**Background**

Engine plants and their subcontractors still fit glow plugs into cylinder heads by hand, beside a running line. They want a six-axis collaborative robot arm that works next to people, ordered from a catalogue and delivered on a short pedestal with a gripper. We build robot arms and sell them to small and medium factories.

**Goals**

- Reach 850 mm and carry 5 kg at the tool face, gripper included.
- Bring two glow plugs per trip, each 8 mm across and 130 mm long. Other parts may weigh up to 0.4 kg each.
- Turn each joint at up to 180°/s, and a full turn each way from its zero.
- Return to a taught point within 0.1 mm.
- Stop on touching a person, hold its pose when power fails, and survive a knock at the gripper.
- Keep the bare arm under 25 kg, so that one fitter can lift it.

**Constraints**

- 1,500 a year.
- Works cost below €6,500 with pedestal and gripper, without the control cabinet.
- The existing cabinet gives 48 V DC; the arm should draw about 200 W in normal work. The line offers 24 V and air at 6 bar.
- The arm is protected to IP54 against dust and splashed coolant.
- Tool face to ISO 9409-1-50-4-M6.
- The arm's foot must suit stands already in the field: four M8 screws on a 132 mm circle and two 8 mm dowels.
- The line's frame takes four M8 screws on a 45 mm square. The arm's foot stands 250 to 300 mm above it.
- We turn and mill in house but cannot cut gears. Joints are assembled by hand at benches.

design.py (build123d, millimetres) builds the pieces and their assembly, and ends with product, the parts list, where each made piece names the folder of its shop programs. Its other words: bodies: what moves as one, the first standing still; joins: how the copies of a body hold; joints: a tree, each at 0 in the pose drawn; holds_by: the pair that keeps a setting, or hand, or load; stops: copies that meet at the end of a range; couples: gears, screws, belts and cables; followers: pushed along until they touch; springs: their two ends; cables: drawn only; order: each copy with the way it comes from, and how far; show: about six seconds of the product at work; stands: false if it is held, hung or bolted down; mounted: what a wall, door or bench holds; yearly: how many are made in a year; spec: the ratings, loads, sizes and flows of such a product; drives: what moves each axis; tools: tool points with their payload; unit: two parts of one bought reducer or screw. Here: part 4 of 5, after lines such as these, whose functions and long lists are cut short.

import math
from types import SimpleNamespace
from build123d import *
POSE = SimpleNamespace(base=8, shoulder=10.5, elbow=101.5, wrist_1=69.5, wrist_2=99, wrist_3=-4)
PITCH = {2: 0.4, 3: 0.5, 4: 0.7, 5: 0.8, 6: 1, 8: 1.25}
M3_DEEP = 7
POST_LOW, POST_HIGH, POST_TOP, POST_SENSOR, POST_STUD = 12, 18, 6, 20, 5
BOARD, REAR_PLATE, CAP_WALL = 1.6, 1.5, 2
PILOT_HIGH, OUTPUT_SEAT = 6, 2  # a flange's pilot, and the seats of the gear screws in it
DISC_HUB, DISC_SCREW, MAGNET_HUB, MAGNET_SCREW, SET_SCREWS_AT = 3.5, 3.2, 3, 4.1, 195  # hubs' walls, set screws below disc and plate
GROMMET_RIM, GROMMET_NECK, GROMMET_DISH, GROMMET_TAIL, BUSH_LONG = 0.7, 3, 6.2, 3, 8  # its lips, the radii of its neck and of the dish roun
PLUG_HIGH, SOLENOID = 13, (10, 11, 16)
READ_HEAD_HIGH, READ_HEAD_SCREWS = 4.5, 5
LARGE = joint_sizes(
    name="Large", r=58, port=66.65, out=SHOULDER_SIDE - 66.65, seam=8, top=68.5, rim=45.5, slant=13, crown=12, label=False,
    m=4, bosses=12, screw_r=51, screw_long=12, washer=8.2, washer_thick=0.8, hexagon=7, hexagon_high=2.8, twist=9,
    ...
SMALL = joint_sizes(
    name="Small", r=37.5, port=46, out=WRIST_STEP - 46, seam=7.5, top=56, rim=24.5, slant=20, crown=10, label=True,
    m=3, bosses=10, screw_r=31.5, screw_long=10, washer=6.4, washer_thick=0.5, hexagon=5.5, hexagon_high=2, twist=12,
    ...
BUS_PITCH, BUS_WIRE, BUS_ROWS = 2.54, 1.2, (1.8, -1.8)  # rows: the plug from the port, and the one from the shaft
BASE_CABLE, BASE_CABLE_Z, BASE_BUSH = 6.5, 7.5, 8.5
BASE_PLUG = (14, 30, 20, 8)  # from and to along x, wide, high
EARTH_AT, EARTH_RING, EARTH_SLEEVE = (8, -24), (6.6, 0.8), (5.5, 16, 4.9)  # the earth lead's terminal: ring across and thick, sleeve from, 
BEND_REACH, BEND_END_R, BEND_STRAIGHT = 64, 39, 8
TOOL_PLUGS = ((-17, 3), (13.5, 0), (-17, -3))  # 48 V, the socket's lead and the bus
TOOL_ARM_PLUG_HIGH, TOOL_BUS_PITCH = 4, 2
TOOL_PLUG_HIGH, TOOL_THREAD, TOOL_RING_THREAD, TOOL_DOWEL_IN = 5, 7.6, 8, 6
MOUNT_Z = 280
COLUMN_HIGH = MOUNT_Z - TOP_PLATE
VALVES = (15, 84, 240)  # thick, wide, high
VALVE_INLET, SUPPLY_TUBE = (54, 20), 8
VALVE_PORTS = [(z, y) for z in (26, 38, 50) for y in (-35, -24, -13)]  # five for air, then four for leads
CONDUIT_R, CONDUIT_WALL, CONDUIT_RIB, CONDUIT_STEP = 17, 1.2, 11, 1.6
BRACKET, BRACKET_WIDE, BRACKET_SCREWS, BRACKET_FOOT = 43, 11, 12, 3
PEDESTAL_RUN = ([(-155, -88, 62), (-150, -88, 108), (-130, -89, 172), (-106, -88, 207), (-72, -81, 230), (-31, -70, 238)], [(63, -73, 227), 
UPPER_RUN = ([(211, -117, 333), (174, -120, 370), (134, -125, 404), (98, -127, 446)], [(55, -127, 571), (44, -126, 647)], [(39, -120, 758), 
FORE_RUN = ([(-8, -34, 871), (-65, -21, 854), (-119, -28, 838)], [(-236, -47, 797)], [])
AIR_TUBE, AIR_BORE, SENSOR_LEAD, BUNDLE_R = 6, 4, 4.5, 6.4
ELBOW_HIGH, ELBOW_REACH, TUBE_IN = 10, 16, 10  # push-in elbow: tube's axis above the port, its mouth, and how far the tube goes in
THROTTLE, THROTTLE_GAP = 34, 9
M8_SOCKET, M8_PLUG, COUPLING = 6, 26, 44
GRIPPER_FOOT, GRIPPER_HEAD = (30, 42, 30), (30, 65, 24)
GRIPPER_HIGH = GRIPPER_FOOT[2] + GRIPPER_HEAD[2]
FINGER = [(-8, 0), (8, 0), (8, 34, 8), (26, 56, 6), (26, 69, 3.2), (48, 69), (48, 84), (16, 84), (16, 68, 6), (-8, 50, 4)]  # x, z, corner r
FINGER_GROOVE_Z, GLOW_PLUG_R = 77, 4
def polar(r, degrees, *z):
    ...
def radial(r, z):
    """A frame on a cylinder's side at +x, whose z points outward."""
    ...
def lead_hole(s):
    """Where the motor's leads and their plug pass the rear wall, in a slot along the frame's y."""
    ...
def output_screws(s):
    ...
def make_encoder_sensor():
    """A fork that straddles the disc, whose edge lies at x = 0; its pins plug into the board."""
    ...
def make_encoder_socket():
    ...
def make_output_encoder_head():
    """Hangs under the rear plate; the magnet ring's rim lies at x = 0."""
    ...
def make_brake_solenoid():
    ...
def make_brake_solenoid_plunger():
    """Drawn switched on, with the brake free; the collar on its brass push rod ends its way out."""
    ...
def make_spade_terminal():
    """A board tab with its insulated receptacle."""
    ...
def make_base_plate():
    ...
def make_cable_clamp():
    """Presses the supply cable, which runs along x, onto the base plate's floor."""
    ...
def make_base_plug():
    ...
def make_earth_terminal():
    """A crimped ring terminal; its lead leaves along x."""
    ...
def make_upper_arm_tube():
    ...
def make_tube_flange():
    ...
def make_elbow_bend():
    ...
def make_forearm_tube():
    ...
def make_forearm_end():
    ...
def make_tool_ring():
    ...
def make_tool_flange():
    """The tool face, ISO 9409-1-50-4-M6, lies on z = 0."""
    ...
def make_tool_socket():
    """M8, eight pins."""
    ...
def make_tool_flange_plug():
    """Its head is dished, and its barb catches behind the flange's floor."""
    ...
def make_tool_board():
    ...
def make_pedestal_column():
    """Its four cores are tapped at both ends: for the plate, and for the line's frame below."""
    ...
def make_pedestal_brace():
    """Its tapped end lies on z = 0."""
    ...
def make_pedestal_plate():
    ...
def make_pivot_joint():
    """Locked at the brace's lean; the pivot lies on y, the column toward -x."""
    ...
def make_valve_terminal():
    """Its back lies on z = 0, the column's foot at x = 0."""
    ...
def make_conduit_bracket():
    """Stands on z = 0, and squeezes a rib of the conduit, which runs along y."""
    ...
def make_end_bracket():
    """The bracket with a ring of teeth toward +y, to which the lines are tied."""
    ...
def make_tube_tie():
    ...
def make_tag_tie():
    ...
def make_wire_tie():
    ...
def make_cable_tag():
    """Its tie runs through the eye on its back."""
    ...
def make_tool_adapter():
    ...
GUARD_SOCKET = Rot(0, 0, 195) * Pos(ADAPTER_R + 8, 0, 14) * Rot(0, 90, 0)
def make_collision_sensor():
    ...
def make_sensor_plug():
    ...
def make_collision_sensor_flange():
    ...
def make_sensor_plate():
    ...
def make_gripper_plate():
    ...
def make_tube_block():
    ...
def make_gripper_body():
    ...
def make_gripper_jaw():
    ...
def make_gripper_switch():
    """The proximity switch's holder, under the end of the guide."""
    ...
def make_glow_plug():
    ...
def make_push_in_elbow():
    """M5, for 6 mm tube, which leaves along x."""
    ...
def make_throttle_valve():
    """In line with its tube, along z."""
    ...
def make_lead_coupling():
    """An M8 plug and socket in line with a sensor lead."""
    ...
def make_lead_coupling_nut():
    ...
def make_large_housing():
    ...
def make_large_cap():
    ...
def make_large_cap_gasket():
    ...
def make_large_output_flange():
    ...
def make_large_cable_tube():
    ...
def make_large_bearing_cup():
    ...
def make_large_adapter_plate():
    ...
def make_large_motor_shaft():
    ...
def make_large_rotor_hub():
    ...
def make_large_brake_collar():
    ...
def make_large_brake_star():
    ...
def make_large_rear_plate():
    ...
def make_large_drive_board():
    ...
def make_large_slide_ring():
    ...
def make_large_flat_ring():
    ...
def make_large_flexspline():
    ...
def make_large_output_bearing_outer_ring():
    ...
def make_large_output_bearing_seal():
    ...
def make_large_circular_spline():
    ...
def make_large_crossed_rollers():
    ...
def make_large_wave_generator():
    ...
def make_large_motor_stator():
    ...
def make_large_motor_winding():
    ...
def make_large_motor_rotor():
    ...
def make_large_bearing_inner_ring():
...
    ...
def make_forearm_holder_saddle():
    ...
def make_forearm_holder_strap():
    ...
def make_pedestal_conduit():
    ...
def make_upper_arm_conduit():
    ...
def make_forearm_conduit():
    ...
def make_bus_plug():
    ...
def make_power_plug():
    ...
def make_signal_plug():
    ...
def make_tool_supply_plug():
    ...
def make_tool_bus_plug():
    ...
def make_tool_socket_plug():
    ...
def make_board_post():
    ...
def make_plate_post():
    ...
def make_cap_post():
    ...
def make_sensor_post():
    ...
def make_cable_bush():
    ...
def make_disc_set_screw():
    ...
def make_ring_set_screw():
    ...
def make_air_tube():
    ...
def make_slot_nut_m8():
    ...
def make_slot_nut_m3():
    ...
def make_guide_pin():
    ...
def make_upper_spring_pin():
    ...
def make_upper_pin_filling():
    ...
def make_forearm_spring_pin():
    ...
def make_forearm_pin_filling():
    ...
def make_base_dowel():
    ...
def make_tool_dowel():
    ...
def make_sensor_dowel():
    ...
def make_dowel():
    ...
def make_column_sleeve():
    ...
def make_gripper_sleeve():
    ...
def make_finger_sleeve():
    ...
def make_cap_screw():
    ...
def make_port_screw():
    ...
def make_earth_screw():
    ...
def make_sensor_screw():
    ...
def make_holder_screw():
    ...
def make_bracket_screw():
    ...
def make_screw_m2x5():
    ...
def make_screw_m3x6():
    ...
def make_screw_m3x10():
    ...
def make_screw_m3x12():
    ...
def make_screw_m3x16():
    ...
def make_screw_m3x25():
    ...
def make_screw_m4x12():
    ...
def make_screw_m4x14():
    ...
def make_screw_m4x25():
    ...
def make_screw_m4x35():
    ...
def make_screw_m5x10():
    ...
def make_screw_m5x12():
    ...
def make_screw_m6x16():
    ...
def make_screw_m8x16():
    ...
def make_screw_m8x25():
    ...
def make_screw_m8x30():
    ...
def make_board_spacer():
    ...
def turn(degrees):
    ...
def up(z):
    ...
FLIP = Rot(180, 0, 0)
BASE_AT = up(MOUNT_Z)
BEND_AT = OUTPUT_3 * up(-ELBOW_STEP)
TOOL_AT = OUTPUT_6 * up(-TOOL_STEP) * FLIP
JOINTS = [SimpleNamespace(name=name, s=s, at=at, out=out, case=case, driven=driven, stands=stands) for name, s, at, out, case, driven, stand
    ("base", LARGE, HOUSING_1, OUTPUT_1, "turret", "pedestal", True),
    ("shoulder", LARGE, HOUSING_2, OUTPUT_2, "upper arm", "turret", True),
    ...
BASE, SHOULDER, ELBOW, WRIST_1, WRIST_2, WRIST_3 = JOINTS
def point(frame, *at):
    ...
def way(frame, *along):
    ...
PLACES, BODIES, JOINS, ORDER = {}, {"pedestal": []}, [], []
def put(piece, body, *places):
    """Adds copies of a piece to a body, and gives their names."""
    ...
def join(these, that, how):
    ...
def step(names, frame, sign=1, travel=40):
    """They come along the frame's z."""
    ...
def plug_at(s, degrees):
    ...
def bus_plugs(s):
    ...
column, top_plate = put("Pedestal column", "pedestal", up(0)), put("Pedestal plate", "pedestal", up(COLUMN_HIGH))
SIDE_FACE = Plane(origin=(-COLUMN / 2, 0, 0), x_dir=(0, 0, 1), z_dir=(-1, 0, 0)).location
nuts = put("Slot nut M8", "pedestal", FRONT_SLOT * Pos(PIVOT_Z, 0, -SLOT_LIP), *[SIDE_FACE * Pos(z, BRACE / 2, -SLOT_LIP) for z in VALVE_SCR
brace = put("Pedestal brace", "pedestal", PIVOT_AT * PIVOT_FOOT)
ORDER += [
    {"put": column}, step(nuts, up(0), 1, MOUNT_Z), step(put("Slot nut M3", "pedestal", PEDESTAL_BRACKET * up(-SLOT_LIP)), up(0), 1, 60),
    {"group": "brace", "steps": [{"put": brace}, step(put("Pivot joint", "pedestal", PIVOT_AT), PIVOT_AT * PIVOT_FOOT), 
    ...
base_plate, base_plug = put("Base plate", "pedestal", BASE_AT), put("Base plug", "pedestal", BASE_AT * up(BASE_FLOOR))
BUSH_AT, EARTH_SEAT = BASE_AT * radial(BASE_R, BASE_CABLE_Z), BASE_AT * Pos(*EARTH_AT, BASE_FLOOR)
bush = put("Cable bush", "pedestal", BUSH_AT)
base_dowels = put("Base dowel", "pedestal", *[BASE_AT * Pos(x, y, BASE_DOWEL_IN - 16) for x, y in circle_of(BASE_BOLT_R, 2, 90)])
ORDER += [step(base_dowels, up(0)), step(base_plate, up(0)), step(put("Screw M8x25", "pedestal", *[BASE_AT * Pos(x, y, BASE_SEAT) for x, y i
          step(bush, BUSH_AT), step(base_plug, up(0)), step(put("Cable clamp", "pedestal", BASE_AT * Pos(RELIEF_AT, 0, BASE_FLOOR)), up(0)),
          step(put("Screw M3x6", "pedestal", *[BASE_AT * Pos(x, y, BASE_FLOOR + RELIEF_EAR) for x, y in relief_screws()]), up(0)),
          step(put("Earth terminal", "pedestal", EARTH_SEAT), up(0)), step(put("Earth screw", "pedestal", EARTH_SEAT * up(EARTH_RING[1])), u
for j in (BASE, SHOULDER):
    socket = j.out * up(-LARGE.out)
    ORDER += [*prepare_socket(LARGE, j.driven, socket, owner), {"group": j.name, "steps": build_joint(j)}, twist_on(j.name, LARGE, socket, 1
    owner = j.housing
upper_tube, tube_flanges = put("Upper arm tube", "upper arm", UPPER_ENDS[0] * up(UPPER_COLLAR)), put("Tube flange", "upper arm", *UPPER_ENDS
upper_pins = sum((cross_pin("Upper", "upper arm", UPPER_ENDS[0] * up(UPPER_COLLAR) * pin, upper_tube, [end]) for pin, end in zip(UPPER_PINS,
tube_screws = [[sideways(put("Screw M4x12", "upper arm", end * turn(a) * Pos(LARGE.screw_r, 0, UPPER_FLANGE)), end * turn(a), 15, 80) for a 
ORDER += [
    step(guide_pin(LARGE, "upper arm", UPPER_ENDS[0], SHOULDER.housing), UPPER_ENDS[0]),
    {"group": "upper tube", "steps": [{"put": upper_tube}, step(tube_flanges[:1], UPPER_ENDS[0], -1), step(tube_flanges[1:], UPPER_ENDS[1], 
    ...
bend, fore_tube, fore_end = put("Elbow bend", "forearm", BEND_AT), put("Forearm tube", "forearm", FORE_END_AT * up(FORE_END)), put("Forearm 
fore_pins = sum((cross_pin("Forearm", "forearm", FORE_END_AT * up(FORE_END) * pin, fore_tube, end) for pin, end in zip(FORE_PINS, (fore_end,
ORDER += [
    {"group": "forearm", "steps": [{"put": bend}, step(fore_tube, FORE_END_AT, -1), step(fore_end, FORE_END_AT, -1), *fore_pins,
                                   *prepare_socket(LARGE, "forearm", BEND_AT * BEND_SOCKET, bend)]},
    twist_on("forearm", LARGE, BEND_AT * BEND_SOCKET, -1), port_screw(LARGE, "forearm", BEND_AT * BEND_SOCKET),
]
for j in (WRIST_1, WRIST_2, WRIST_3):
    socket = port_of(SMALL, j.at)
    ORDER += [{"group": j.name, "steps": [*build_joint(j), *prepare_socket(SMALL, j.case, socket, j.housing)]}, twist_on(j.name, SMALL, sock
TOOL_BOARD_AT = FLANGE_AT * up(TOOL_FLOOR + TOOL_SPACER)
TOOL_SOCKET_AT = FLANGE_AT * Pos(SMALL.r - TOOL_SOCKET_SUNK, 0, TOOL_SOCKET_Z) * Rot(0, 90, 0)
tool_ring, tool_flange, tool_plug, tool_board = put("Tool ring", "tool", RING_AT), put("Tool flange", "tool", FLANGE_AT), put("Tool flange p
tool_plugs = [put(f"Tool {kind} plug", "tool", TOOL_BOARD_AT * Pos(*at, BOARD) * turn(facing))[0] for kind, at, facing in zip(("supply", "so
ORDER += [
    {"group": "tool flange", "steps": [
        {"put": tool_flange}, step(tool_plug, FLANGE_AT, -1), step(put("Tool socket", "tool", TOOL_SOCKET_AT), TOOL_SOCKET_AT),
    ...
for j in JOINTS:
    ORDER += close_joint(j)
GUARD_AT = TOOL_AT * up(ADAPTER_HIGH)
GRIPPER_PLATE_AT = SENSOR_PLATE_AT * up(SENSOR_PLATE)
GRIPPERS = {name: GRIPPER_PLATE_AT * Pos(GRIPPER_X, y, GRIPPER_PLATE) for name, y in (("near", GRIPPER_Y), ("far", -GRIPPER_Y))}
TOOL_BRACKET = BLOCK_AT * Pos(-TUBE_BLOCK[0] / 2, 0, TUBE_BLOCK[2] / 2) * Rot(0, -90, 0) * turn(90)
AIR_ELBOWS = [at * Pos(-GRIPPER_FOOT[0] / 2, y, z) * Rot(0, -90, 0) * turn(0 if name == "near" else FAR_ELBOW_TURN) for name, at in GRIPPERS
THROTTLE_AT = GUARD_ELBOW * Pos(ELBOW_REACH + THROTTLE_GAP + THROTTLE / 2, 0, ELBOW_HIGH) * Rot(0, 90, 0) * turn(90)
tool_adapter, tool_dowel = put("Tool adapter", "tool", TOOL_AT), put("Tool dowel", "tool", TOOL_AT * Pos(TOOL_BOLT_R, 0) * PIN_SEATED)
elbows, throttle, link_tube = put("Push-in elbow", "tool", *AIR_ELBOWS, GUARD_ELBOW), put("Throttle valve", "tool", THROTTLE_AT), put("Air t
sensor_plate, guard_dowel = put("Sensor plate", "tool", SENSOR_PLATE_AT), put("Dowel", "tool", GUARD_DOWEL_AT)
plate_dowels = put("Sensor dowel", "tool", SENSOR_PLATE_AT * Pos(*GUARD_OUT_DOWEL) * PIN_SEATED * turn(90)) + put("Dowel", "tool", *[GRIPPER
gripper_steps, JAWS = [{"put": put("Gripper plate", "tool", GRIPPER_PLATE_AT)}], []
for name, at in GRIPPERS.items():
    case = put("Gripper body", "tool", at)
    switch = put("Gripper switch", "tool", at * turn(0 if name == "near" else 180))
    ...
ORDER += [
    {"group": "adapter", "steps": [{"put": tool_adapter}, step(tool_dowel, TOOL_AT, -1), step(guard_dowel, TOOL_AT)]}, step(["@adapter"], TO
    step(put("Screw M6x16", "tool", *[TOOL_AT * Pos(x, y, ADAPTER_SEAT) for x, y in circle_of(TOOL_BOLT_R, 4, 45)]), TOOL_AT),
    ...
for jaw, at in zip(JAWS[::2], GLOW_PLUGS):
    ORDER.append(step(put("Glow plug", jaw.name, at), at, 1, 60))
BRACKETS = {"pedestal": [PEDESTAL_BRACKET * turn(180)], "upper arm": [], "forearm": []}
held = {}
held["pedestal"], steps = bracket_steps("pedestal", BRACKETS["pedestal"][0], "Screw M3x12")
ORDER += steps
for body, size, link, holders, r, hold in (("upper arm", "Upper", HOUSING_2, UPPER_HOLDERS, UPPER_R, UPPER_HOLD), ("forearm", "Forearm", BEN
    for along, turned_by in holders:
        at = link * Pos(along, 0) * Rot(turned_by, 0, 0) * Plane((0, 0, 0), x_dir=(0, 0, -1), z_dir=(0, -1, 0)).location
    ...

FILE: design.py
def conduit_path(runs, brackets):
    """Curves through the points of each run, and straight through each bracket between them."""
    edges, start, heading = [], [], None
    for run, bracket in zip(runs, [*brackets, None]):
        gate = [Vector(point(bracket, 0, y, BRACKET / 2)) for y in (-BRACKET_WIDE, BRACKET_WIDE)] if bracket else []
        points = [*start, *map(Vector, run), *gate[:1]]
        if len(points) > 1:
            free = Edge.make_spline(points)
            edges.append(Edge.make_spline(points, [heading or free % 0, (gate[1] - gate[0]).normalized() if gate else free % 1]))
        if gate:
            edges.append(Edge.make_line(*gate))
            start, heading = gate[1:], (gate[1] - gate[0]).normalized()
    return Wire(edges)


CONDUITS = {body: conduit_path(runs, BRACKETS[body]) for body, runs in (("pedestal", PEDESTAL_RUN), ("upper arm", UPPER_RUN), ("forearm", FORE_RUN))}
for body in CONDUITS:
    length = put(f"{body.capitalize()} conduit", body, up(0))
    join(held[body], length, "clamp")
    ORDER.append({"put": length, "in_place": "threaded"})

# ================================================================ wires and tubes
CABLES = []


def via(body, frame, at, along):
    return [body, point(frame, *at), way(frame, *along)]


def backward(points):
    return [[body, at, [-v for v in along]] for body, at, along in points[::-1]]


def arch(j, a, b, top, radius=4.5):
    """Up from a, over at the height top and down to b, in a joint's frame; radius: in wire diameters."""
    a, b = Vector(a), Vector(b)
    span = Vector(b.X - a.X, b.Y - a.Y, 0)
    along, bend = span.normalized(), min(span.length / 2, radius * j.s.wire)
    level = lambda p, z: Vector(p.X, p.Y, z)
    crown = [level(a + along * bend, top), level(b - along * bend, top)]
    points = [(a, (0, 0, 1)), (level(a, top - bend), (0, 0, 1)), (crown[0], along), (crown[1], along), (level(b, top - bend), (0, 0, -1)), (b, (0, 0, -1))]
    keep = [True, top - bend - a.Z > 1, True, (crown[1] - crown[0]).length > 1, top - bend - b.Z > 1, True]
    return [via(j.case, j.at, p, d) for (p, d), wanted in zip(points, keep) if wanted]


def pole(s, degrees, y):
    return (plug_at(s, degrees) * Pos(0, y, PLUG_HIGH)).position


def terminal(s, k, centre):
    """Wire k is red, black, bus white or bus black; centre: of the set that runs through the shaft."""
    return pole(s, s.power_at[centre], (k - 0.5) * s.power_pitch) if k < 2 else (bus_plugs(s)[centre] * Pos(0, (k - 2.5) * BUS_PITCH, PLUG_HIGH)).position


def lane(s, k):
    """A wire's place in the bundle of four."""
    return polar(0.8 * s.wire, (45, 135, 225, 315)[k])


def packed(j, k):
    """A wire's place where grommet and bush grip the bundle: the power pair side by side, a bus wire in each of its two hollows."""
    power = (SMALL if j is ELBOW else j.s).wire
    return (0, (k - 0.5) * power) if k < 2 else ((2.5 - k) * math.sqrt((power + BUS_WIRE) ** 2 - power**2), 0)


def notch_lane(s, row, y, z):
    return (turn(s.notch_at) * Pos(s.board_r - s.notch[1] + (0.9 + 1.15 * row) * s.wire, y * s.notch[0] / 3, z)).position


def through_shaft(j, k):
    """From the board over the rear plate and out of the output flange; the wires twist only in the tube, between grommet and bush."""
    s, place = j.s, packed(j, k)
    over = arch(j, terminal(s, k, 1), (*place, s.plate), s.top - CAP_WALL - s.wire / 2 - 0.3, 3)
    return [*over, *[via(j.driven, j.at, (*place, z - s.out - PILOT_HIGH), (0, 0, -1)) for z in (BUSH_LONG, 0)]]


def from_port(j, k):
    """From the port's window up beside the motor and through the board's notch."""
    s = j.s
    (x, y), bend, riser = lane(s, k), 4.5 * s.wire, (s.stator_r + s.r) / 2
    notch = notch_lane(s, 1 + k % 2, -1 if k < 2 else 1, s.board - 1)
    end = terminal(s, k, 0)
    return [via(j.case, j.at, (riser + x + bend, y, x), (-1, 0, 0)), via(j.case, j.at, (riser + x, y, x + bend), (0, 0, 1)), *arch(j, notch, end, end.Z + 4.5 * s.wire + (k > 1))]


def wire(d, colour, through):
    CABLES.append({"d": d, "finish": f"{colour} plastic", "through": through})


TAG_AT = Pos(98, 6, MOUNT_Z - 16)
wire(BASE_CABLE, "#a9a7a0", [via("pedestal", BASE_AT, (BASE_PLUG[1], 0, BASE_CABLE_Z), (1, 0, 0)), via("pedestal", BUSH_AT, (0, 0, 1), (0, 0, 1)), *[via("pedestal", TAG_AT, (0, 0, z), (0, 0, -1)) for z in (2, -2)],
                             via("pedestal", up(0), (76, -6, MOUNT_Z - 51), (-0.6, -0.4, -0.7)), via("pedestal", up(0), (51, -30, MOUNT_Z - 100), (0, 0, -1)), via("pedestal", up(0), (51, -30, 4), (0, 0, -1))])
tag, tag_tie = put("Cable tag", "pedestal", TAG_AT), put("Tag tie", "pedestal", TAG_AT)
join(tag_tie, tag, "tie")
ORDER += [step(tag, TAG_AT * radial(0, 0)), {"put": tag_tie, "in_place": "tied"}]
wire(LARGE.wire, "#7fb32c", [via("pedestal", BASE_AT, (BASE_PLUG[1] + 2, y, BASE_CABLE_Z), (0, -1, 0)) for y in (-BASE_CABLE / 2, -16)]
     + [via("pedestal", EARTH_SEAT, (EARTH_SLEEVE[1] - x, 0, EARTH_SLEEVE[2] / 2 + 0.1), (-1, 0, 0)) for x in (0, 5)])
for k, colour in enumerate(("red", "black", "white", "black")):
    thick, thin = (LARGE.wire, SMALL.wire) if k < 2 else (BUS_WIRE, BUS_WIRE)
    (x, y), pitch = (TOOL_PLUGS[0], SMALL.power_pitch) if k < 2 else (TOOL_PLUGS[2], TOOL_BUS_PITCH)
    wire(thick, colour, [via("pedestal", BASE_AT, (BASE_PLUG[0], (1.5 - k) * 4, BASE_CABLE_Z), (-1, 0, 0)), *backward(through_shaft(BASE, k))])
    wire(thick, colour, through_shaft(SHOULDER, k) + from_port(BASE, k)[1:])
    wire(thick, colour, backward(from_port(SHOULDER, k)) + from_port(ELBOW, k))
    wire(thin, colour, [*through_shaft(ELBOW, k), via("forearm", BEND_AT, (BEND_REACH, *lane(SMALL, k)), (1, 0, 0)), *from_port(WRIST_1, k)])
    wire(thin, colour, through_shaft(WRIST_1, k) + from_port(WRIST_2, k)[1:])
    wire(thin, colour, through_shaft(WRIST_2, k) + from_port(WRIST_3, k)[1:])
    wire(thin, colour, [*through_shaft(WRIST_3, k), via("tool", TOOL_BOARD_AT, (x + 2.5, y + (0.5 - k % 2) * pitch, BOARD + TOOL_ARM_PLUG_HIGH - 1), (-1, 0, 0))])
wire(2, "grey", [via("tool", TOOL_BOARD_AT, (TOOL_PLUGS[1][0] + 2, TOOL_PLUGS[1][1], BOARD + 2), (1, 0, 0)), via("tool", TOOL_SOCKET_AT, (0, 0, -11), (0, 0, 1))])
for j in JOINTS:
    s = j.s
    for k, colour in enumerate(("green", "yellow", "blue")):
        lead = lead_hole(s) * Pos(0, (k - 1) * 1.1 * s.wire)
        end = pole(s, s.motor_at, (k - 1) * s.motor_pitch)
        wire(s.wire - 0.2, colour, [via(j.case, j.at * lead, (0, 0, z), (0, 0, 1)) for z in (s.stack_to + s.winding, s.ceiling + s.web - 1)] + arch(j, notch_lane(s, 0, 0.6 * (k - 1), s.board - 1), end, end.Z + 4.5 * s.wire + 2 + k))
    head = (turn(s.head_at) * Pos(s.magnet_r + 7, -7.5, s.plate - 2)).position
    plug = Vector(polar(s.head_plug[0], s.head_plug[1], s.board_top + TOOL_PLUG_HIGH))
    wire(BUS_WIRE, "grey", [via(j.case, j.at, head, (plug.X - head.X, plug.Y - head.Y, 0)), via(j.case, j.at, plug, (0, 0, -1))])


def along_conduit(body, count):
    path = CONDUITS[body]
    return [[body, [round(v, 3) for v in path @ (k / count)], [round(v, 6) for v in path % (k / count)]] for k in range(count + 1)]


def strand(points, x, y):
    """One line of a bundle, offset from its middle without twisting."""
    line, side = [], Vector(way(TOOL_AT, 0, 1, 0))
    for body, at, along in points[::-1]:
        ahead = Vector(along)
        side = (side - ahead * side.dot(ahead)).normalized()
        line.append([body, [round(v, 3) for v in Vector(at) + side.cross(ahead) * x + side * y], along])
    return line[::-1]


def from_valves(port, line):
    """A line that starts in one of the valve terminal's ports."""
    return [via("pedestal", SIDE_FACE, (*VALVE_PORTS[port], VALVES[0] + z), (0, 0, 1)) for z in (2 - TUBE_IN, 6)] + line


INSIDE = [along_conduit(body, 8) for body in CONDUITS]
for before, after in zip(INSIDE, INSIDE[1:]):
    wire(2 * CONDUIT_R - CONDUIT_STEP, "black", [before[-1], after[0]])
OVER_WRIST = [via("hand link", TOOL_AT, (18, -92, -128), (-0.55, 0.7, 0.4)), via("hand link", TOOL_AT, (-36, -50, -116), (-0.75, 0.65, 0)), via("hand link", TOOL_AT, (-58, -5, -114), (-0.1, 0.95, 0.25))]
wire(20, "black", OVER_WRIST)
for foot, end, heading in (((-69, 0), (-69, 0, COLUMN_HIGH - 1), (0, 0, 1)), ((56, 6), (72, 55, COLUMN_HIGH - 9), (0, 1, 0))):
    wire(15, "black", [*[via("pedestal", up(0), (*foot, z), (0, 0, 1)) for z in (1, COLUMN_HIGH - 60)], via("pedestal", up(0), end, heading)])
TRUNK = [*sum(INSIDE, []), *OVER_WRIST]
TO_BRACKET = [via("tool", TOOL_AT, (-36, 42, -40), (0.1, 0.15, 1)), via("tool", TOOL_AT, (-42, 42, 25), (-0.25, -0.15, 1)), via("tool", TOOL_AT, (-50, 31, 50), (-0.35, -0.65, 1)),
              via("tool", TOOL_AT, (-62, 10, 82), (-0.3, -0.5, 1)), via("tool", TOOL_BRACKET, (0, 0, BRACKET / 2), (0, -1, 0))]
LOOPS = [[via("tool", TOOL_AT, (-84 + 4 * k, 22 - 8 * k, 172 - 6 * k), (0, 0.3, 1)), via("tool", TOOL_AT, (-62, 38 - 10 * k, 200 - 8 * k), (1, 0.35, 0))] for k in (0, 1)]
LOOPS += [[via("tool", GRIPPER_PLATE_AT, at, along)] for at, along in (((-45, -2, 40), (0.7, -0.45, 0.55)), ((-60, -6, 47), (0.45, -0.55, 0.7)))]
tie_at, tie_side = (Vector(strand(TO_BRACKET, x, 0)[2][1]) for x in (0, BUNDLE_R))
ORDER.append({"put": put("Tube tie", "tool", Plane(tie_at, x_dir=tie_side - tie_at, z_dir=TO_BRACKET[2][2]).location), "in_place": "tied"})
for port, (elbow, loop, angle) in enumerate(zip(AIR_ELBOWS, LOOPS, (120, 180, 0, 60))):
    wire(AIR_TUBE, "#1e7be0", [*from_valves(port, strand(TRUNK + TO_BRACKET, *polar(BUNDLE_R, angle))), *loop, *[via("tool", elbow, (ELBOW_REACH - x, 0, ELBOW_HIGH), (-1, 0, 0)) for x in (0, TUBE_IN)]])
wire(AIR_TUBE, "#1e7be0", [*from_valves(4, strand(TRUNK + TO_BRACKET, 0, 0)[:len(TRUNK)]), via("hand link", TOOL_AT, (-22, 48, -92), (0.65, 0.35, 0.65)),
                           *[via("tool", THROTTLE_AT, (0, 0, THROTTLE / 2 - z), (0, 0, -1)) for z in (-1, TUBE_IN)]])
# The line's air, and its 24 V with the field bus, come up from the floor
wire(SUPPLY_TUBE, "#1e7be0", [via("pedestal", SIDE_FACE, (z, VALVE_INLET[1], VALVES[0] + 85), (1, 0, 0)) for z in (1, VALVE_INLET[0] - 45)] + [via("pedestal", SIDE_FACE, (*VALVE_INLET, VALVES[0] + z), (0, 0, -1)) for z in (40, 30)])
wire(SENSOR_LEAD, "black", from_valves(8, [via("pedestal", up(0), (-98, -4, z), (0, 0, -1)) for z in (24, 1)]))
COUPLINGS = [TOOL_AT * Pos(-58, y, z) for y, z in ((18, -8), (0, 14))]
OVER_TEETH = [via("tool", GRIPPER_PLATE_AT, (-53, 11, 42), (0.25, 0.95, 0.1)), via("tool", GRIPPER_PLATE_AT, (-56, -28, 38), (0.5, -0.85, -0.2))]
for port, coupling, over, at, hand, angle in zip((5, 6), COUPLINGS, OVER_TEETH, GRIPPERS.values(), (1, -1), (300, 240)):
    line = strand(TRUNK + TO_BRACKET, *polar(BUNDLE_R, angle))
    curl = [((-8, 37, 22), (1, 0.1, -0.1)), ((18, 38, 4), (0, 0, -1)), ((4, 34, -10), (-1, -0.2, 0)), ((-8, 27, GRIPPER_FOOT[2] - 10), (0, 0, 1))]
    wire(SENSOR_LEAD, "black", [*from_valves(port, line[:len(TRUNK)]), *[via("tool", coupling, (0, 0, z - COUPLING / 2), (0, 0, 1)) for z in (-3, 6)]])
    wire(SENSOR_LEAD, "black", [*[via("tool", coupling, (0, 0, z + COUPLING / 2), (0, 0, 1)) for z in (-6, 3)], line[-1], over,
                                *[via("tool", at, (x, hand * y, z), (u, hand * v, w)) for (x, y, z), (u, v, w) in curl]])
    ORDER.append(step(put("Lead coupling", "tool", coupling) + put("Lead coupling nut", "tool", coupling, coupling * FLIP), TOOL_BRACKET))
SENSOR_PLUG_AT = GUARD_AT * GUARD_SOCKET
wire(SENSOR_LEAD, "#3a3d45", [*from_valves(7, strand(TRUNK + TO_BRACKET, 0, -9)[:len(TRUNK)]), via("tool", GUARD_AT, (-68, 10, -40), (-0.15, 0.15, 1)), via("tool", GUARD_AT, (-76, 18, 10), (-0.6, 0, 0.8)),
                              via("tool", GUARD_AT, (-93, -6, 18), (-0.15, -1, -0.1)), *[via("tool", SENSOR_PLUG_AT, (0, 0, M8_PLUG + z), (0, 0, -1)) for z in (0, -6)]])
ORDER.append(step(put("Sensor plug", "tool", SENSOR_PLUG_AT), SENSOR_PLUG_AT))


def copies(name, piece):
    return [place * piece for place in PLACES[name]]


if __name__ == "__main__":
    assembly = Compound(children=[
        *copies("Pedestal column", make_pedestal_column()),  # Pedestal column
        *copies("Pedestal brace", make_pedestal_brace()),  # Pedestal brace
        *copies("Pedestal plate", make_pedestal_plate()),  # Pedestal plate
        *copies("Base plate", make_base_plate()),  # Base plate
        *copies("Large housing", make_large_housing()),  # Large housing
        *copies("Large cap", make_large_cap()),  # Large cap
        *copies("Large cap gasket", make_large_cap_gasket()),  # Large cap gasket
        *copies("Large output flange", make_large_output_flange()),  # Large output flange
        *copies("Large cable tube", make_large_cable_tube()),  # Large cable tube
        *copies("Large bearing cup", make_large_bearing_cup()),  # Large bearing cup
        *copies("Large adapter plate", make_large_adapter_plate()),  # Large adapter plate
        *copies("Large motor shaft", make_large_motor_shaft()),  # Large motor shaft
        *copies("Large rotor hub", make_large_rotor_hub()),  # Large rotor hub
        *copies("Large brake collar", make_large_brake_collar()),  # Large brake collar
        *copies("Large brake star", make_large_brake_star()),  # Large brake star
        *copies("Large rear plate", make_large_rear_plate()),  # Large rear plate
        *copies("Large drive board", make_large_drive_board()),  # Large drive board
        *copies("Large slide ring", make_large_slide_ring()),  # Large slide ring
        *copies("Large flat ring", make_large_flat_ring()),  # Large flat ring
        *copies("Large flexspline", make_large_flexspline()),  # Large flexspline
        *copies("Large output bearing outer ring", make_large_output_bearing_outer_ring()),  # Large output bearing outer ring
        *copies("Large output bearing seal", make_large_output_bearing_seal()),  # Large output bearing seal
        *copies("Large circular spline", make_large_circular_spline()),  # Large circular spline
        *copies("Large crossed rollers", make_large_crossed_rollers()),  # Large crossed rollers
        *copies("Large wave generator", make_large_wave_generator()),  # Large wave generator
        *copies("Large motor stator", make_large_motor_stator()),  # Large motor stator
        *copies("Large motor winding", make_large_motor_winding()),  # Large motor winding
        *copies("Large motor rotor", make_large_motor_rotor()),  # Large motor rotor
        *copies("Large bearing inner ring", make_large_bearing_inner_ring()),  # Large bearing inner ring
        *copies("Large bearing outer ring", make_large_bearing_outer_ring()),  # Large bearing outer ring
        *copies("Large bearing wave washer", make_large_bearing_wave_washer()),  # Large bearing wave washer
        *copies("Large tube bearing inner ring", make_large_tube_bearing_inner_ring()),  # Large tube bearing inner ring
        *copies("Large tube bearing outer ring", make_large_tube_bearing_outer_ring()),  # Large tube bearing outer ring
        *copies("Large adapter O-ring", make_large_adapter_o_ring()),  # Large adapter O-ring
        *copies("Large flange O-ring", make_large_flange_o_ring()),  # Large flange O-ring
        *copies("Large friction washer", make_large_friction_washer()),  # Large friction washer
        *copies("Large brake lining", make_large_brake_lining()),  # Large brake lining
        *copies("Large clutch spring", make_large_clutch_spring()),  # Large clutch spring
        *copies("Large clutch shim", make_large_clutch_shim()),  # Large clutch shim
        *copies("Large shaft seal", make_large_shaft_seal()),  # Large shaft seal
        *copies("Large circlip", make_large_circlip()),  # Large circlip
        *copies("Large cam circlip", make_large_cam_circlip()),  # Large cam circlip
        *copies("Large encoder disc", make_large_encoder_disc()),  # Large encoder disc
        *copies("Large output encoder ring", make_large_output_encoder_ring()),  # Large output encoder ring
        *copies("Large wire bush", make_large_wire_bush()),  # Large wire bush
        *copies("Large wire grommet", make_large_wire_grommet()),  # Large wire grommet
        *copies("Elbow wire bush", make_elbow_wire_bush()),  # Elbow wire bush
        *copies("Elbow wire grommet", make_elbow_wire_grommet()),  # Elbow wire grommet
        *copies("Large motor plug", make_large_motor_plug()),  # Large motor plug
        *copies("Large connection screw", make_large_connection_screw()),  # Large connection screw
        *copies("Small housing", make_small_housing()),  # Small housing
        *copies("Small cap", make_small_cap()),  # Small cap
        *copies("Small cap gasket", make_small_cap_gasket()),  # Small cap gasket
        *copies("Small output flange", make_small_output_flange()),  # Small output flange
        *copies("Small cable tube", make_small_cable_tube()),  # Small cable tube
        *copies("Small bearing cup", make_small_bearing_cup()),  # Small bearing cup
        *copies("Small adapter plate", make_small_adapter_plate()),  # Small adapter plate
        *copies("Small motor shaft", make_small_motor_shaft()),  # Small motor shaft
        *copies("Small rotor hub", make_small_rotor_hub()),  # Small rotor hub
        *copies("Small brake collar", make_small_brake_collar()),  # Small brake collar
        *copies("Small brake star", make_small_brake_star()),  # Small brake star
        *copies("Small rear plate", make_small_rear_plate()),  # Small rear plate
        *copies("Small drive board", make_small_drive_board()),  # Small drive board
        *copies("Small slide ring", make_small_slide_ring()),  # Small slide ring
        *copies("Small flat ring", make_small_flat_ring()),  # Small flat ring
        *copies("Small flexspline", make_small_flexspline()),  # Small flexspline
        *copies("Small output bearing outer ring", make_small_output_bearing_outer_ring()),  # Small output bearing outer ring
        *copies("Small output bearing seal", make_small_output_bearing_seal()),  # Small output bearing seal
        *copies("Small circular spline", make_small_circular_spline()),  # Small circular spline
        *copies("Small crossed rollers", make_small_crossed_rollers()),  # Small crossed rollers
        *copies("Small wave generator", make_small_wave_generator()),  # Small wave generator
        *copies("Small motor stator", make_small_motor_stator()),  # Small motor stator
        *copies("Small motor winding", make_small_motor_winding()),  # Small motor winding
        *copies("Small motor rotor", make_small_motor_rotor()),  # Small motor rotor
        *copies("Small bearing inner ring", make_small_bearing_inner_ring()),  # Small bearing inner ring
        *copies("Small bearing outer ring", make_small_bearing_outer_ring()),  # Small bearing outer ring
        *copies("Small bearing wave washer", make_small_bearing_wave_washer()),  # Small bearing wave washer
        *copies("Small tube bearing inner ring", make_small_tube_bearing_inner_ring()),  # Small tube bearing inner ring
        *copies("Small tube bearing outer ring", make_small_tube_bearing_outer_ring()),  # Small tube bearing outer ring
        *copies("Small adapter O-ring", make_small_adapter_o_ring()),  # Small adapter O-ring
        *copies("Small flange O-ring", make_small_flange_o_ring()),  # Small flange O-ring
        *copies("Small friction washer", make_small_friction_washer()),  # Small friction washer
        *copies("Small brake lining", make_small_brake_lining()),  # Small brake lining
        *copies("Small clutch spring", make_small_clutch_spring()),  # Small clutch spring
        *copies("Small clutch shim", make_small_clutch_shim()),  # Small clutch shim
        *copies("Small shaft seal", make_small_shaft_seal()),  # Small shaft seal
        *copies("Small circlip", make_small_circlip()),  # Small circlip
        *copies("Small cam circlip", make_small_cam_circlip()),  # Small cam circlip
        *copies("Small encoder disc", make_small_encoder_disc()),  # Small encoder disc
        *copies("Small output encoder ring", make_small_output_encoder_ring()),  # Small output encoder ring
        *copies("Small wire bush", make_small_wire_bush()),  # Small wire bush
        *copies("Small wire grommet", make_small_wire_grommet()),  # Small wire grommet
        *copies("Small motor plug", make_small_motor_plug()),  # Small motor plug

        *copies("Small connection screw", make_small_connection_screw()),  # Small connection screw
        *copies("Brake pin", make_brake_pin()),  # Brake pin
        *copies("Long brake pin", make_long_brake_pin()),  # Long brake pin
        *copies("Brake spring", make_brake_spring()),  # Brake spring
        *copies("Upper arm tube", make_upper_arm_tube()),  # Upper arm tube
        *copies("Tube flange", make_tube_flange()),  # Tube flange
        *copies("Forearm tube", make_forearm_tube()),  # Forearm tube
        *copies("Forearm end", make_forearm_end()),  # Forearm end
        *copies("Tool ring", make_tool_ring()),  # Tool ring
        *copies("Tool flange", make_tool_flange()),  # Tool flange
        *copies("Tool adapter", make_tool_adapter()),  # Tool adapter
        *copies("Sensor plate", make_sensor_plate()),  # Sensor plate
        *copies("Gripper plate", make_gripper_plate()),  # Gripper plate
        *copies("Tube block", make_tube_block()),  # Tube block
        *copies("Elbow bend", make_elbow_bend()),  # Elbow bend
        *copies("Forearm flat ring", make_forearm_flat_ring()),  # Forearm flat ring
        *copies("Tool board", make_tool_board()),  # Tool board
        *copies("Left finger", make_left_finger()),  # Left finger
        *copies("Right finger", make_right_finger()),  # Right finger
        *copies("Upper holder saddle", make_upper_holder_saddle()),  # Upper holder saddle
        *copies("Upper holder strap", make_upper_holder_strap()),  # Upper holder strap
        *copies("Forearm holder saddle", make_forearm_holder_saddle()),  # Forearm holder saddle
        *copies("Forearm holder strap", make_forearm_holder_strap()),  # Forearm holder strap
        *copies("Pedestal conduit", make_pedestal_conduit()),  # Pedestal conduit
        *copies("Upper arm conduit", make_upper_arm_conduit()),  # Upper arm conduit
        *copies("Forearm conduit", make_forearm_conduit()),  # Forearm conduit
        *copies("Conduit bracket", make_conduit_bracket()),  # Conduit bracket
        *copies("End bracket", make_end_bracket()),  # End bracket
        *copies("Tube tie", make_tube_tie()),  # Tube tie
        *copies("Tag tie", make_tag_tie()),  # Tag tie
        *copies("Wire tie", make_wire_tie()),  # Wire tie
        *copies("Cable tag", make_cable_tag()),  # Cable tag
        *copies("Brake solenoid", make_brake_solenoid()),  # Brake solenoid
        *copies("Brake solenoid plunger", make_brake_solenoid_plunger()),  # Brake solenoid plunger
        *copies("Encoder sensor", make_encoder_sensor()),  # Encoder sensor
        *copies("Output encoder head", make_output_encoder_head()),  # Output encoder head
        *copies("Bus plug", make_bus_plug()),  # Bus plug
        *copies("Power plug", make_power_plug()),  # Power plug
        *copies("Signal plug", make_signal_plug()),  # Signal plug
        *copies("Tool supply plug", make_tool_supply_plug()),  # Tool supply plug
        *copies("Tool bus plug", make_tool_bus_plug()),  # Tool bus plug
        *copies("Tool socket plug", make_tool_socket_plug()),  # Tool socket plug
        *copies("Spade terminal", make_spade_terminal()),  # Spade terminal
        *copies("Board post", make_board_post()),  # Board post
        *copies("Plate post", make_plate_post()),  # Plate post
        *copies("Cap post", make_cap_post()),  # Cap post
        *copies("Sensor post", make_sensor_post()),  # Sensor post
        *copies("Base plug", make_base_plug()),  # Base plug
        *copies("Earth terminal", make_earth_terminal()),  # Earth terminal
        *copies("Cable bush", make_cable_bush()),  # Cable bush
        *copies("Cable clamp", make_cable_clamp()),  # Cable clamp
        *copies("Encoder socket", make_encoder_socket()),  # Encoder socket
        *copies("Disc set screw", make_disc_set_screw()),  # Disc set screw
        *copies("Ring set screw", make_ring_set_screw()),  # Ring set screw
        *copies("Tool socket", make_tool_socket()),  # Tool socket
        *copies("Tool flange plug", make_tool_flange_plug()),  # Tool flange plug
        *copies("Collision sensor", make_collision_sensor()),  # Collision sensor
        *copies("Collision sensor flange", make_collision_sensor_flange()),  # Collision sensor flange
        *copies("Gripper body", make_gripper_body()),  # Gripper body
        *copies("Gripper jaw", make_gripper_jaw()),  # Gripper jaw
        *copies("Gripper switch", make_gripper_switch()),  # Gripper switch
        *copies("Glow plug", make_glow_plug()),  # Glow plug
        *copies("Push-in elbow", make_push_in_elbow()),  # Push-in elbow
        *copies("Throttle valve", make_throttle_valve()),  # Throttle valve
        *copies("Air tube", make_air_tube()),  # Air tube
        *copies("Lead coupling", make_lead_coupling()),  # Lead coupling
        *copies("Lead coupling nut", make_lead_coupling_nut()),  # Lead coupling nut
        *copies("Sensor plug", make_sensor_plug()),  # Sensor plug
        *copies("Pivot joint", make_pivot_joint()),  # Pivot joint
        *copies("Valve terminal", make_valve_terminal()),  # Valve terminal
        *copies("Slot nut M8", make_slot_nut_m8()),  # Slot nut M8
        *copies("Slot nut M3", make_slot_nut_m3()),  # Slot nut M3
        *copies("Guide pin", make_guide_pin()),  # Guide pin
        *copies("Upper spring pin", make_upper_spring_pin()),  # Upper spring pin
        *copies("Upper pin filling", make_upper_pin_filling()),  # Upper pin filling
        *copies("Forearm spring pin", make_forearm_spring_pin()),  # Forearm spring pin
        *copies("Forearm pin filling", make_forearm_pin_filling()),  # Forearm pin filling
        *copies("Base dowel", make_base_dowel()),  # Base dowel
        *copies("Tool dowel", make_tool_dowel()),  # Tool dowel
        *copies("Sensor dowel", make_sensor_dowel()),  # Sensor dowel
        *copies("Dowel", make_dowel()),  # Dowel
        *copies("Column sleeve", make_column_sleeve()),  # Column sleeve
        *copies("Gripper sleeve", make_gripper_sleeve()),  # Gripper sleeve
        *copies("Finger sleeve", make_finger_sleeve()),  # Finger sleeve
        *copies("Cap screw", make_cap_screw()),  # Cap screw
        *copies("Port screw", make_port_screw()),  # Port screw
        *copies("Earth screw", make_earth_screw()),  # Earth screw
        *copies("Sensor screw", make_sensor_screw()),  # Sensor screw
        *copies("Holder screw", make_holder_screw()),  # Holder screw
        *copies("Bracket screw", make_bracket_screw()),  # Bracket screw
        *copies("Screw M2x5", make_screw_m2x5()),  # Screw M2x5
        *copies("Screw M3x6", make_screw_m3x6()),  # Screw M3x6
        *copies("Screw M3x10", make_screw_m3x10()),  # Screw M3x10
        *copies("Screw M3x12", make_screw_m3x12()),  # Screw M3x12
        *copies("Screw M3x16", make_screw_m3x16()),  # Screw M3x16
        *copies("Screw M3x25", make_screw_m3x25()),  # Screw M3x25
        *copies("Screw M4x12", make_screw_m4x12()),  # Screw M4x12
        *copies("Screw M4x14", make_screw_m4x14()),  # Screw M4x14
        *copies("Screw M4x25", make_screw_m4x25()),  # Screw M4x25
        *copies("Screw M4x35", make_screw_m4x35()),  # Screw M4x35
        *copies("Screw M5x10", make_screw_m5x10()),  # Screw M5x10
        *copies("Screw M5x12", make_screw_m5x12()),  # Screw M5x12
        *copies("Screw M6x16", make_screw_m6x16()),  # Screw M6x16
        *copies("Screw M8x16", make_screw_m8x16()),  # Screw M8x16
        *copies("Screw M8x25", make_screw_m8x25()),  # Screw M8x25
        *copies("Screw M8x30", make_screw_m8x30()),  # Screw M8x30
        *copies("Board spacer", make_board_spacer()),  # Board spacer
    ])


# ================================================================ the product
def made(folder, material, finish, **more):
    return {"folder": folder, "material": material, "finish": finish, **more}


def unit(name, material, finish, grams, **more):
    return {"bought": name, "material": material, "finish": finish, "grams": grams, **more}


def male(m, long, pitch=None):
    return [{"male": True, "d": m, "pitch": pitch or PITCH[m], "from": [0, 0, 0], "to": [0, 0, -long]}]


def female(m, mouths, depth, along=(0, 0, 1)):
    return [{"male": False, "d": m, "pitch": PITCH[m], "from": list(at), "to": [v + depth * a for v, a in zip(at, along)]} for at in mouths]


def spline_threads(s):
    return female(s.m, [(x, y, s.gear_front + s.spline) for x, y in output_screws(s)], 2.5 * s.m)


def hub_thread(m, bore, wall, z):
    return female(m, [(bore, 0, z)], wall, (1, 0, 0))


def standoff(long, across=5.5):
    return unit(f"male-female hexagon standoff M3 x {long} + {POST_STUD}, {across} across flats, nickel-plated brass", "brass", "nickel", round(0.2 * long, 1),
                threads=male(3, POST_STUD) + female(3, [(0, 0, long)], -min(M3_DEEP, long - 1)))


def hose(body):
    return unit(f"ribbed flexible conduit 34, {CONDUITS[body].length:.0f} mm of it", "PA6", "black plastic", round(0.27 * CONDUITS[body].length), flexible=True)


ALUMINIUM, CAST = "aluminium 6061-T6", "aluminium A380"
BRIGHT, GREY, BLUE = "aluminium", "#8b8c90 paint", "#a3c4e0 plastic"
LARGE_GEAR = "strain wave reducer, hat type with crossed roller bearing, size 25, 100 to 1, 67 N m nominal, 108 N m largest average, 157 N m peak, 284 N m momentary"
SMALL_GEAR = "strain wave reducer, hat type with crossed roller bearing, size 14, 100 to 1, 7.8 N m nominal, 11 N m largest average, 28 N m peak, 54 N m momentary"
LARGE_MOTOR = "frameless torque motor 85 x 23, bore 51, wound for 48 V and 3100 rpm, 0.12 N m/A, 2.4 N m continuous, 6.7 N m peak"
SMALL_MOTOR = "frameless torque motor 50 x 8, bore 26, 48 V, 0.075 N m/A, 0.25 N m continuous, 0.7 N m peak"
LARGE_BEARING, SMALL_BEARING = "ball bearing 6806-2RS, 30 x 42 x 7", "ball bearing 6802-2RS, 15 x 24 x 5"
LARGE_TUBE_BEARING, SMALL_TUBE_BEARING = "ball bearing 6704-ZZ, 20 x 27 x 4", "ball bearing 6700-ZZ, 10 x 15 x 4"
BRAKE_SOLENOID = "push solenoid for boards, frame 16 x 11 x 10, stroke 3, coil 48 ohm, 3 W steady; over-excited at 48 V for 0.1 s it gives 2 N at full stroke, hot, and holds 3 N at 1 W"
GUARD = "pneumatic collision sensor 92, 6 bar"
LEAD_COUPLING = "M8 cable plug and socket, 3 pins"
GRIPPER = "parallel gripper 50, double-acting air cylinder and wedge, stroke 4 a jaw, 140 N at 6 bar, with proximity switch"
TORQUE = {"Large": (108, 150), "Small": (11, 28)}  # the gear's largest average, and the controller's limit
TRAVEL = 360  # each way from the controller's zero, where the arm lies level and stretched and axis 5 hangs down
FROM_ZERO = (POSE.base, POSE.shoulder - 90, POSE.elbow, POSE.wrist_1 + 90, POSE.wrist_2, POSE.wrist_3)
ARM_GRAMS = 18400
ADDED_GRAMS = 7600  # pedestal 4900, conduit and holders 450, gripper 2250: an estimate
TOOL_POINT = point(TOOL_AT, 0, 0, 0)
GRIP_POINT = ((FINGER[4][0] + FINGER[5][0]) / 2, 0, GRIPPER_HIGH + 1 + FINGER_GROOVE_Z)


def brake_point(j, z):
    return point(j.at, *polar(j.s.pin_r, j.s.brake_at, z))


def arm_move(*angles):
    return {j.name: a for j, a in zip(JOINTS, angles)}


product = {
    "name": "Six-axis collaborative robot arm",
    "yearly": 1500,
    "pieces": {
        "Pedestal column": made("pedestal_column", "aluminium 6063-T6", BRIGHT),
        "Pedestal brace": made("pedestal_brace", "aluminium 6063-T6", BRIGHT),
        "Pedestal plate": made("pedestal_plate", ALUMINIUM, BRIGHT),
        "Base plate": made("base_plate", ALUMINIUM, BRIGHT),
        "Large housing": made("large_housing", CAST, GREY, inside="aluminium"),
        "Large cap": made("large_cap", "PC-ABS", BLUE),
        "Large cap gasket": made("large_cap_gasket", "foam", "black rubber"),
        "Large output flange": made("large_output_flange", "aluminium 7075-T6", BRIGHT),
        "Large cable tube": made("large_cable_tube", "steel C45", "steel"),
        "Large bearing cup": made("large_bearing_cup", ALUMINIUM, BRIGHT),
        "Large adapter plate": made("large_adapter_plate", ALUMINIUM, BRIGHT),
        "Large motor shaft": made("large_motor_shaft", "alloy steel 42CrMo4", "steel"),
        "Large rotor hub": made("large_rotor_hub", ALUMINIUM, BRIGHT),
        "Large brake collar": made("large_brake_collar", ALUMINIUM, BRIGHT),
        "Large brake star": made("large_brake_star", "spring steel", "blackened steel"),
        "Large rear plate": made("large_rear_plate", "aluminium 5052-H32", "aluminium"),
        "Large drive board": made("large_drive_board", "FR4", "green"),
        "Large slide ring": made("large_slide_ring", "PTFE", "#c4c6cc plastic", flexible=True),
        "Large flat ring": made("large_flat_ring", "rubber NBR", "black rubber"),
        "Large flexspline": unit(LARGE_GEAR, "alloy steel", "steel", 115),
        "Large output bearing outer ring": unit(LARGE_GEAR, "bearing steel", "blackened steel", 485),
        "Large output bearing seal": unit(LARGE_GEAR, "rubber NBR", "black rubber", 3),
        "Large circular spline": unit(LARGE_GEAR, "bearing steel", "grey steel", 555, threads=spline_threads(LARGE)),
        "Large crossed rollers": unit(LARGE_GEAR, "bearing steel", "bright steel", 27),
        "Large wave generator": unit(LARGE_GEAR, "alloy steel", "bright steel", 165),
        "Large motor stator": unit(LARGE_MOTOR, "laminated silicon steel", "steel", 291),
        "Large motor winding": unit(LARGE_MOTOR, "copper, potted", "copper", 85),
        "Large motor rotor": unit(LARGE_MOTOR, "steel ring with neodymium magnets", "nickel", 191),
        "Large bearing inner ring": unit(LARGE_BEARING, "bearing steel", "bright steel", 12),
        "Large bearing outer ring": unit(LARGE_BEARING, "bearing steel", "bright steel", 13),
        "Large bearing wave washer": unit("wave spring washer for bearing 6806, 41.6 x 38 x 0.5, five waves, free height 1.4, 150 N at 0.7", "spring steel", "bright steel", 0.9, flexible=True),
        "Large tube bearing inner ring": unit(LARGE_TUBE_BEARING, "bearing steel", "bright steel", 2.5),
        "Large tube bearing outer ring": unit(LARGE_TUBE_BEARING, "bearing steel", "bright steel", 3.4),
        "Large adapter O-ring": {"bought": "ORING 88x1.5", "material": "rubber NBR"},
        "Large flange O-ring": {"bought": "ORING 64x1.5", "material": "rubber NBR"},
        "Large friction washer": made("large_friction_washer", "spring steel", "steel"),
        "Large brake lining": unit("friction lining ring for slip clutches 30.3 x 38 x 0.5, friction 0.4 dry on steel", "phenolic friction material", "#5a4634 plastic", 0.4),
        "Large clutch spring": unit("crest-to-crest wave spring 31 x 38 x 0.4, three turns of 4.5 waves, free height 4, 63 N/mm, 113 N at 2.2", "spring steel", "bright steel", 3.5, flexible=True),
        "Large clutch shim": unit("shim rings DIN 988 30 x 42, picked in steps of 0.1 to a pack of 2.1 at most, 1 as a rule", "steel", "steel", 5.3),
        "Large shaft seal": unit("rotary shaft seal 26 x 34 x 4, one lip without spring, for grease, NBR", "rubber NBR", "black rubber", 2.3),
        "Large circlip": unit("shaft circlip DIN 471 30 x 1.5, groove 28.6 x 1.6", "spring steel", "blackened spring steel", 3.1),
        "Large cam circlip": unit("shaft circlip DIN 471 28 x 1.5, groove 26.6 x 1.6", "spring steel", "blackened spring steel", 2.7),
        "Large encoder disc": unit("optical encoder code wheel 56 on a hub, bore 28, 1000 lines", "aluminium", "black anodised aluminium", 9, threads=hub_thread(3, LARGE.shaft_r, DISC_HUB, LARGE.disc - DISC_SCREW)),
        "Large output encoder ring": unit("magnetic encoder ring 32, bore 20", "steel", "black magnetic rim on steel", 12, threads=hub_thread(2, LARGE.tube_r, MAGNET_HUB, LARGE.plate - MAGNET_SCREW)),
        "Large wire bush": unit("slit rubber strain relief bush for a 17 mm bore, 3.5 inside", "rubber NBR", "black rubber", 2.6),
        "Large wire grommet": unit("slit rubber cable grommet with a neck for a tie, for a 20 hole, 3.5 inside", "rubber NBR", "black rubber", 1.4),
        "Elbow wire bush": unit("slit rubber strain relief bush for a 17 mm bore, 2.7 inside", "rubber NBR", "black rubber", 2.6),
        "Elbow wire grommet": unit("slit rubber cable grommet with a neck for a tie, for a 20 hole, 2.7 inside", "rubber NBR", "black rubber", 1.4),
        "Large motor plug": unit("keyed header and plug, 3 poles, 5 pitch, 250 V 24 A", "PA6", "#e9dfc4 plastic", 2.5),
        "Large connection screw": unit("hexagon screw M4x12 with captive washer, A2", "stainless steel", "stainless steel", 2.3, threads=male(LARGE.m, LARGE.screw_long - LARGE.washer_thick)),
        "Small housing": made("small_housing", CAST, GREY, inside="aluminium"),
        "Small cap": made("small_cap", "PC-ABS", BLUE),
        "Small cap gasket": made("small_cap_gasket", "foam", "black rubber"),
        "Small output flange": made("small_output_flange", "aluminium 7075-T6", BRIGHT),
        "Small cable tube": made("small_cable_tube", "steel C45", "steel"),
        "Small bearing cup": made("small_bearing_cup", ALUMINIUM, BRIGHT),
        "Small adapter plate": made("small_adapter_plate", ALUMINIUM, BRIGHT),
        "Small motor shaft": made("small_motor_shaft", "alloy steel 42CrMo4", "steel"),
        "Small rotor hub": made("small_rotor_hub", ALUMINIUM, BRIGHT),
        "Small brake collar": made("small_brake_collar", ALUMINIUM, BRIGHT),
        "Small brake star": made("small_brake_star", "spring steel", "blackened steel"),
        "Small rear plate": made("small_rear_plate", "aluminium 5052-H32", "aluminium"),
        "Small drive board": made("small_drive_board", "FR4", "green"),
        "Small slide ring": made("small_slide_ring", "PTFE", "#c4c6cc plastic", flexible=True),
        "Small flat ring": made("small_flat_ring", "rubber NBR", "black rubber"),
        "Small flexspline": unit(SMALL_GEAR, "alloy steel", "steel", 55),
        "Small output bearing outer ring": unit(SMALL_GEAR, "bearing steel", "blackened steel", 160),
        "Small output bearing seal": unit(SMALL_GEAR, "rubber NBR", "black rubber", 1.5),
        "Small circular spline": unit(SMALL_GEAR, "bearing steel", "grey steel", 138, threads=spline_threads(SMALL)),
        "Small crossed rollers": unit(SMALL_GEAR, "bearing steel", "bright steel", 8),
        "Small wave generator": unit(SMALL_GEAR, "alloy steel", "bright steel", 34),
        "Small motor stator": unit(SMALL_MOTOR, "laminated silicon steel", "steel", 40),
        "Small motor winding": unit(SMALL_MOTOR, "copper, potted", "copper", 21.5),
        "Small motor rotor": unit(SMALL_MOTOR, "steel ring with neodymium magnets", "nickel", 33),
        "Small bearing inner ring": unit(SMALL_BEARING, "bearing steel", "bright steel", 3.2),
        "Small bearing outer ring": unit(SMALL_BEARING, "bearing steel", "bright steel", 4),
        "Small bearing wave washer": unit("wave spring washer for bearing 6802, 23.6 x 20 x 0.3, four waves, free height 0.95, 55 N at 0.5", "spring steel", "bright steel", 0.3, flexible=True),
        "Small tube bearing inner ring": unit(SMALL_TUBE_BEARING, "bearing steel", "bright steel", 0.8),
        "Small tube bearing outer ring": unit(SMALL_TUBE_BEARING, "bearing steel", "bright steel", 1.1),
        "Small adapter O-ring": {"bought": "ORING 52x1", "material": "rubber NBR"},
        "Small flange O-ring": {"bought": "ORING 36x1", "material": "rubber NBR"},
        "Small friction washer": made("small_friction_washer", "spring steel", "steel"),
        "Small brake lining": unit("friction lining ring for slip clutches 15.3 x 21 x 0.5, friction 0.4 dry on steel", "phenolic friction material", "#5a4634 plastic", 0.2),
        "Small clutch spring": unit("crest-to-crest wave spring 16 x 21 x 0.25, three turns of 3.5 waves, free height 4.1, 21 N/mm, 40 N at 2.2", "spring steel", "bright steel", 0.8, flexible=True),
        "Small clutch shim": unit("shim rings DIN 988 15 x 21, picked in steps of 0.1 to a pack of 2.1 at most, 1 as a rule", "steel", "steel", 1.3),
        "Small shaft seal": unit("rotary shaft seal 13 x 19 x 3, one lip without spring, for grease, NBR", "rubber NBR", "black rubber", 0.9),
        "Small circlip": unit("shaft circlip DIN 471 15 x 1, groove 14.3 x 1.1", "spring steel", "blackened spring steel", 0.7),
        "Small cam circlip": unit("shaft circlip DIN 471 14 x 1, groove 13.4 x 1.1", "spring steel", "blackened spring steel", 0.6),
        "Small encoder disc": unit("optical encoder code wheel 30 on a hub, bore 14, 500 lines", "aluminium", "black anodised aluminium", 4, threads=hub_thread(3, SMALL.shaft_r, DISC_HUB, SMALL.disc - DISC_SCREW)),
        "Small output encoder ring": unit("magnetic encoder ring 20, bore 10", "steel", "black magnetic rim on steel", 6, threads=hub_thread(2, SMALL.tube_r, MAGNET_HUB, SMALL.plate - MAGNET_SCREW)),
        "Small wire bush": unit("slit rubber strain relief bush for an 8 mm bore, 2.7 inside", "rubber NBR", "black rubber", 0.6),
        "Small wire grommet": unit("slit rubber cable grommet with a neck for a tie, for a 10 hole, 2.7 inside", "rubber NBR", "black rubber", 0.4),
        "Small motor plug": unit("keyed header and plug, 3 poles, 2.5 pitch, 250 V 8 A", "PA6", "#e9dfc4 plastic", 0.8),
        "Small connection screw": unit("hexagon screw M3x10 with captive washer, A2", "stainless steel", "stainless steel", 1.1, threads=male(SMALL.m, SMALL.screw_long - SMALL.washer_thick)),
        "Brake pin": made("brake_pin", "alloy steel 42CrMo4", "steel"),
        "Long brake pin": made("long_brake_pin", "alloy steel 42CrMo4", "steel"),
        "Brake spring": made("brake_spring", "spring steel", "steel"),
        "Upper arm tube": made("upper_arm_tube", ALUMINIUM, BRIGHT),
        "Tube flange": made("tube_flange", ALUMINIUM, BRIGHT),
        "Forearm tube": made("forearm_tube", ALUMINIUM, BRIGHT),
        "Forearm end": made("forearm_end", ALUMINIUM, BRIGHT),
        "Tool ring": made("tool_ring", ALUMINIUM, BRIGHT),
        "Tool flange": made("tool_flange", ALUMINIUM, BRIGHT),
        "Tool adapter": made("tool_adapter", ALUMINIUM, BRIGHT),
        "Sensor plate": made("sensor_plate", ALUMINIUM, BRIGHT),
        "Gripper plate": made("gripper_plate", ALUMINIUM, BRIGHT),
        "Tube block": made("tube_block", ALUMINIUM, BRIGHT),
        "Elbow bend": made("elbow_bend", "aluminium A356", GREY, inside="aluminium"),
        "Forearm flat ring": made("forearm_flat_ring", "rubber NBR", "black rubber"),
        "Tool board": made("tool_board", "FR4", "green"),
        "Left finger": made("left_finger", "aluminium 7075-T6", "grey anodised aluminium"),
        "Right finger": made("right_finger", "aluminium 7075-T6", "grey anodised aluminium"),
        "Upper holder saddle": made("upper_holder_saddle", "PA6-GF30", "black plastic"),
        "Upper holder strap": made("upper_holder_strap", "PA6-GF30", "black plastic"),
        "Forearm holder saddle": made("forearm_holder_saddle", "PA6-GF30", "black plastic"),
        "Forearm holder strap": made("forearm_holder_strap", "PA6-GF30", "black plastic"),
        "Pedestal conduit": hose("pedestal"),
        "Upper arm conduit": hose("upper arm"),
        "Forearm conduit": hose("forearm"),
        "Conduit bracket": unit("hinged clip for ribbed conduit 34", "PA6", "black plastic", 10),
        "End bracket": unit("hinged clip for ribbed conduit 34, with strain relief teeth", "PA6", "black plastic", 11.5),
        "Tube tie": unit("cable tie 2.5 x 100, natural", "PA6", "white plastic", 0.25, flexible=True),
        "Tag tie": unit("cable tie 2.5 x 100, black", "PA6", "black plastic", 0.2, flexible=True),
        "Wire tie": unit("cable tie 1.8 x 71, black", "PA6", "black plastic", 0.1, flexible=True),
        "Cable tag": unit("cable marker plate 24 x 9, for a tie", "PA6", "white plastic", 0.3),
        "Brake solenoid": unit(BRAKE_SOLENOID, "zinc steel", "zinc steel", 8),
        "Brake solenoid plunger": unit(BRAKE_SOLENOID, "nickel-plated steel", "steel", 1.2),
        "Encoder sensor": unit("optical encoder module, 3 channels, 5 V", "PBT", "#6b4f42 plastic", 4),
        "Output encoder head": unit("magnetic encoder read head, absolute 17 bit, 5 V", "aluminium", "black plastic", 2, threads=female(2, [(5, y, 0) for y in (-READ_HEAD_SCREWS, READ_HEAD_SCREWS)], -READ_HEAD_HIGH)),
        "Bus plug": unit("keyed header and plug, 2 poles, 2.54 pitch, 3 A", "PA6", "#58a838 plastic", 0.4),
        "Power plug": unit("keyed header and plug, 2 poles, 2.5 pitch, 250 V 8 A", "PA6", "white plastic", 0.6),
        "Signal plug": unit("keyed header and plug, 5 poles, 1.25 pitch, 1 A", "PA6", "white plastic", 0.3),
        "Tool supply plug": unit("keyed side-entry header and plug, 2 poles, 2.5 pitch, 250 V 8 A", "PA6", "white plastic", 0.3),
        "Tool bus plug": unit("keyed side-entry header and plug, 2 poles, 2 pitch, 2 A", "PA6", "#58a838 plastic", 0.2),
        "Tool socket plug": unit("keyed side-entry header and plug, 8 poles, 1.25 pitch, 1 A", "PA6", "white plastic", 0.4),
        "Spade terminal": unit("board tab 6.3 with insulated receptacle, 24 A", "brass", "white plastic", 1.5),
        "Board post": standoff(POST_LOW - SMALL.pillar),
        "Plate post": standoff(POST_HIGH),
        "Cap post": standoff(POST_TOP, 5),
        "Sensor post": standoff(POST_SENSOR),
        "Base plug": unit("keyed cable connector pair, 4 poles, 60 V 25 A", "PA6", "white plastic", 8),
        "Earth terminal": unit("insulated crimp ring terminal M3, 1.5 to 2.5 mm2, 27 A", "copper", "tin", 0.7),
        "Cable bush": unit("rubber grommet for 6.5 cable", "rubber NBR", "grey rubber", 0.6),
        "Cable clamp": unit("strain relief saddle clamp for 6.5 cable", "PA6", "white plastic", 0.6),
        "Encoder socket": unit("board socket strip, 5 poles, 2.54 pitch, 5 high, 1 A", "PBT", "black plastic", 0.3),
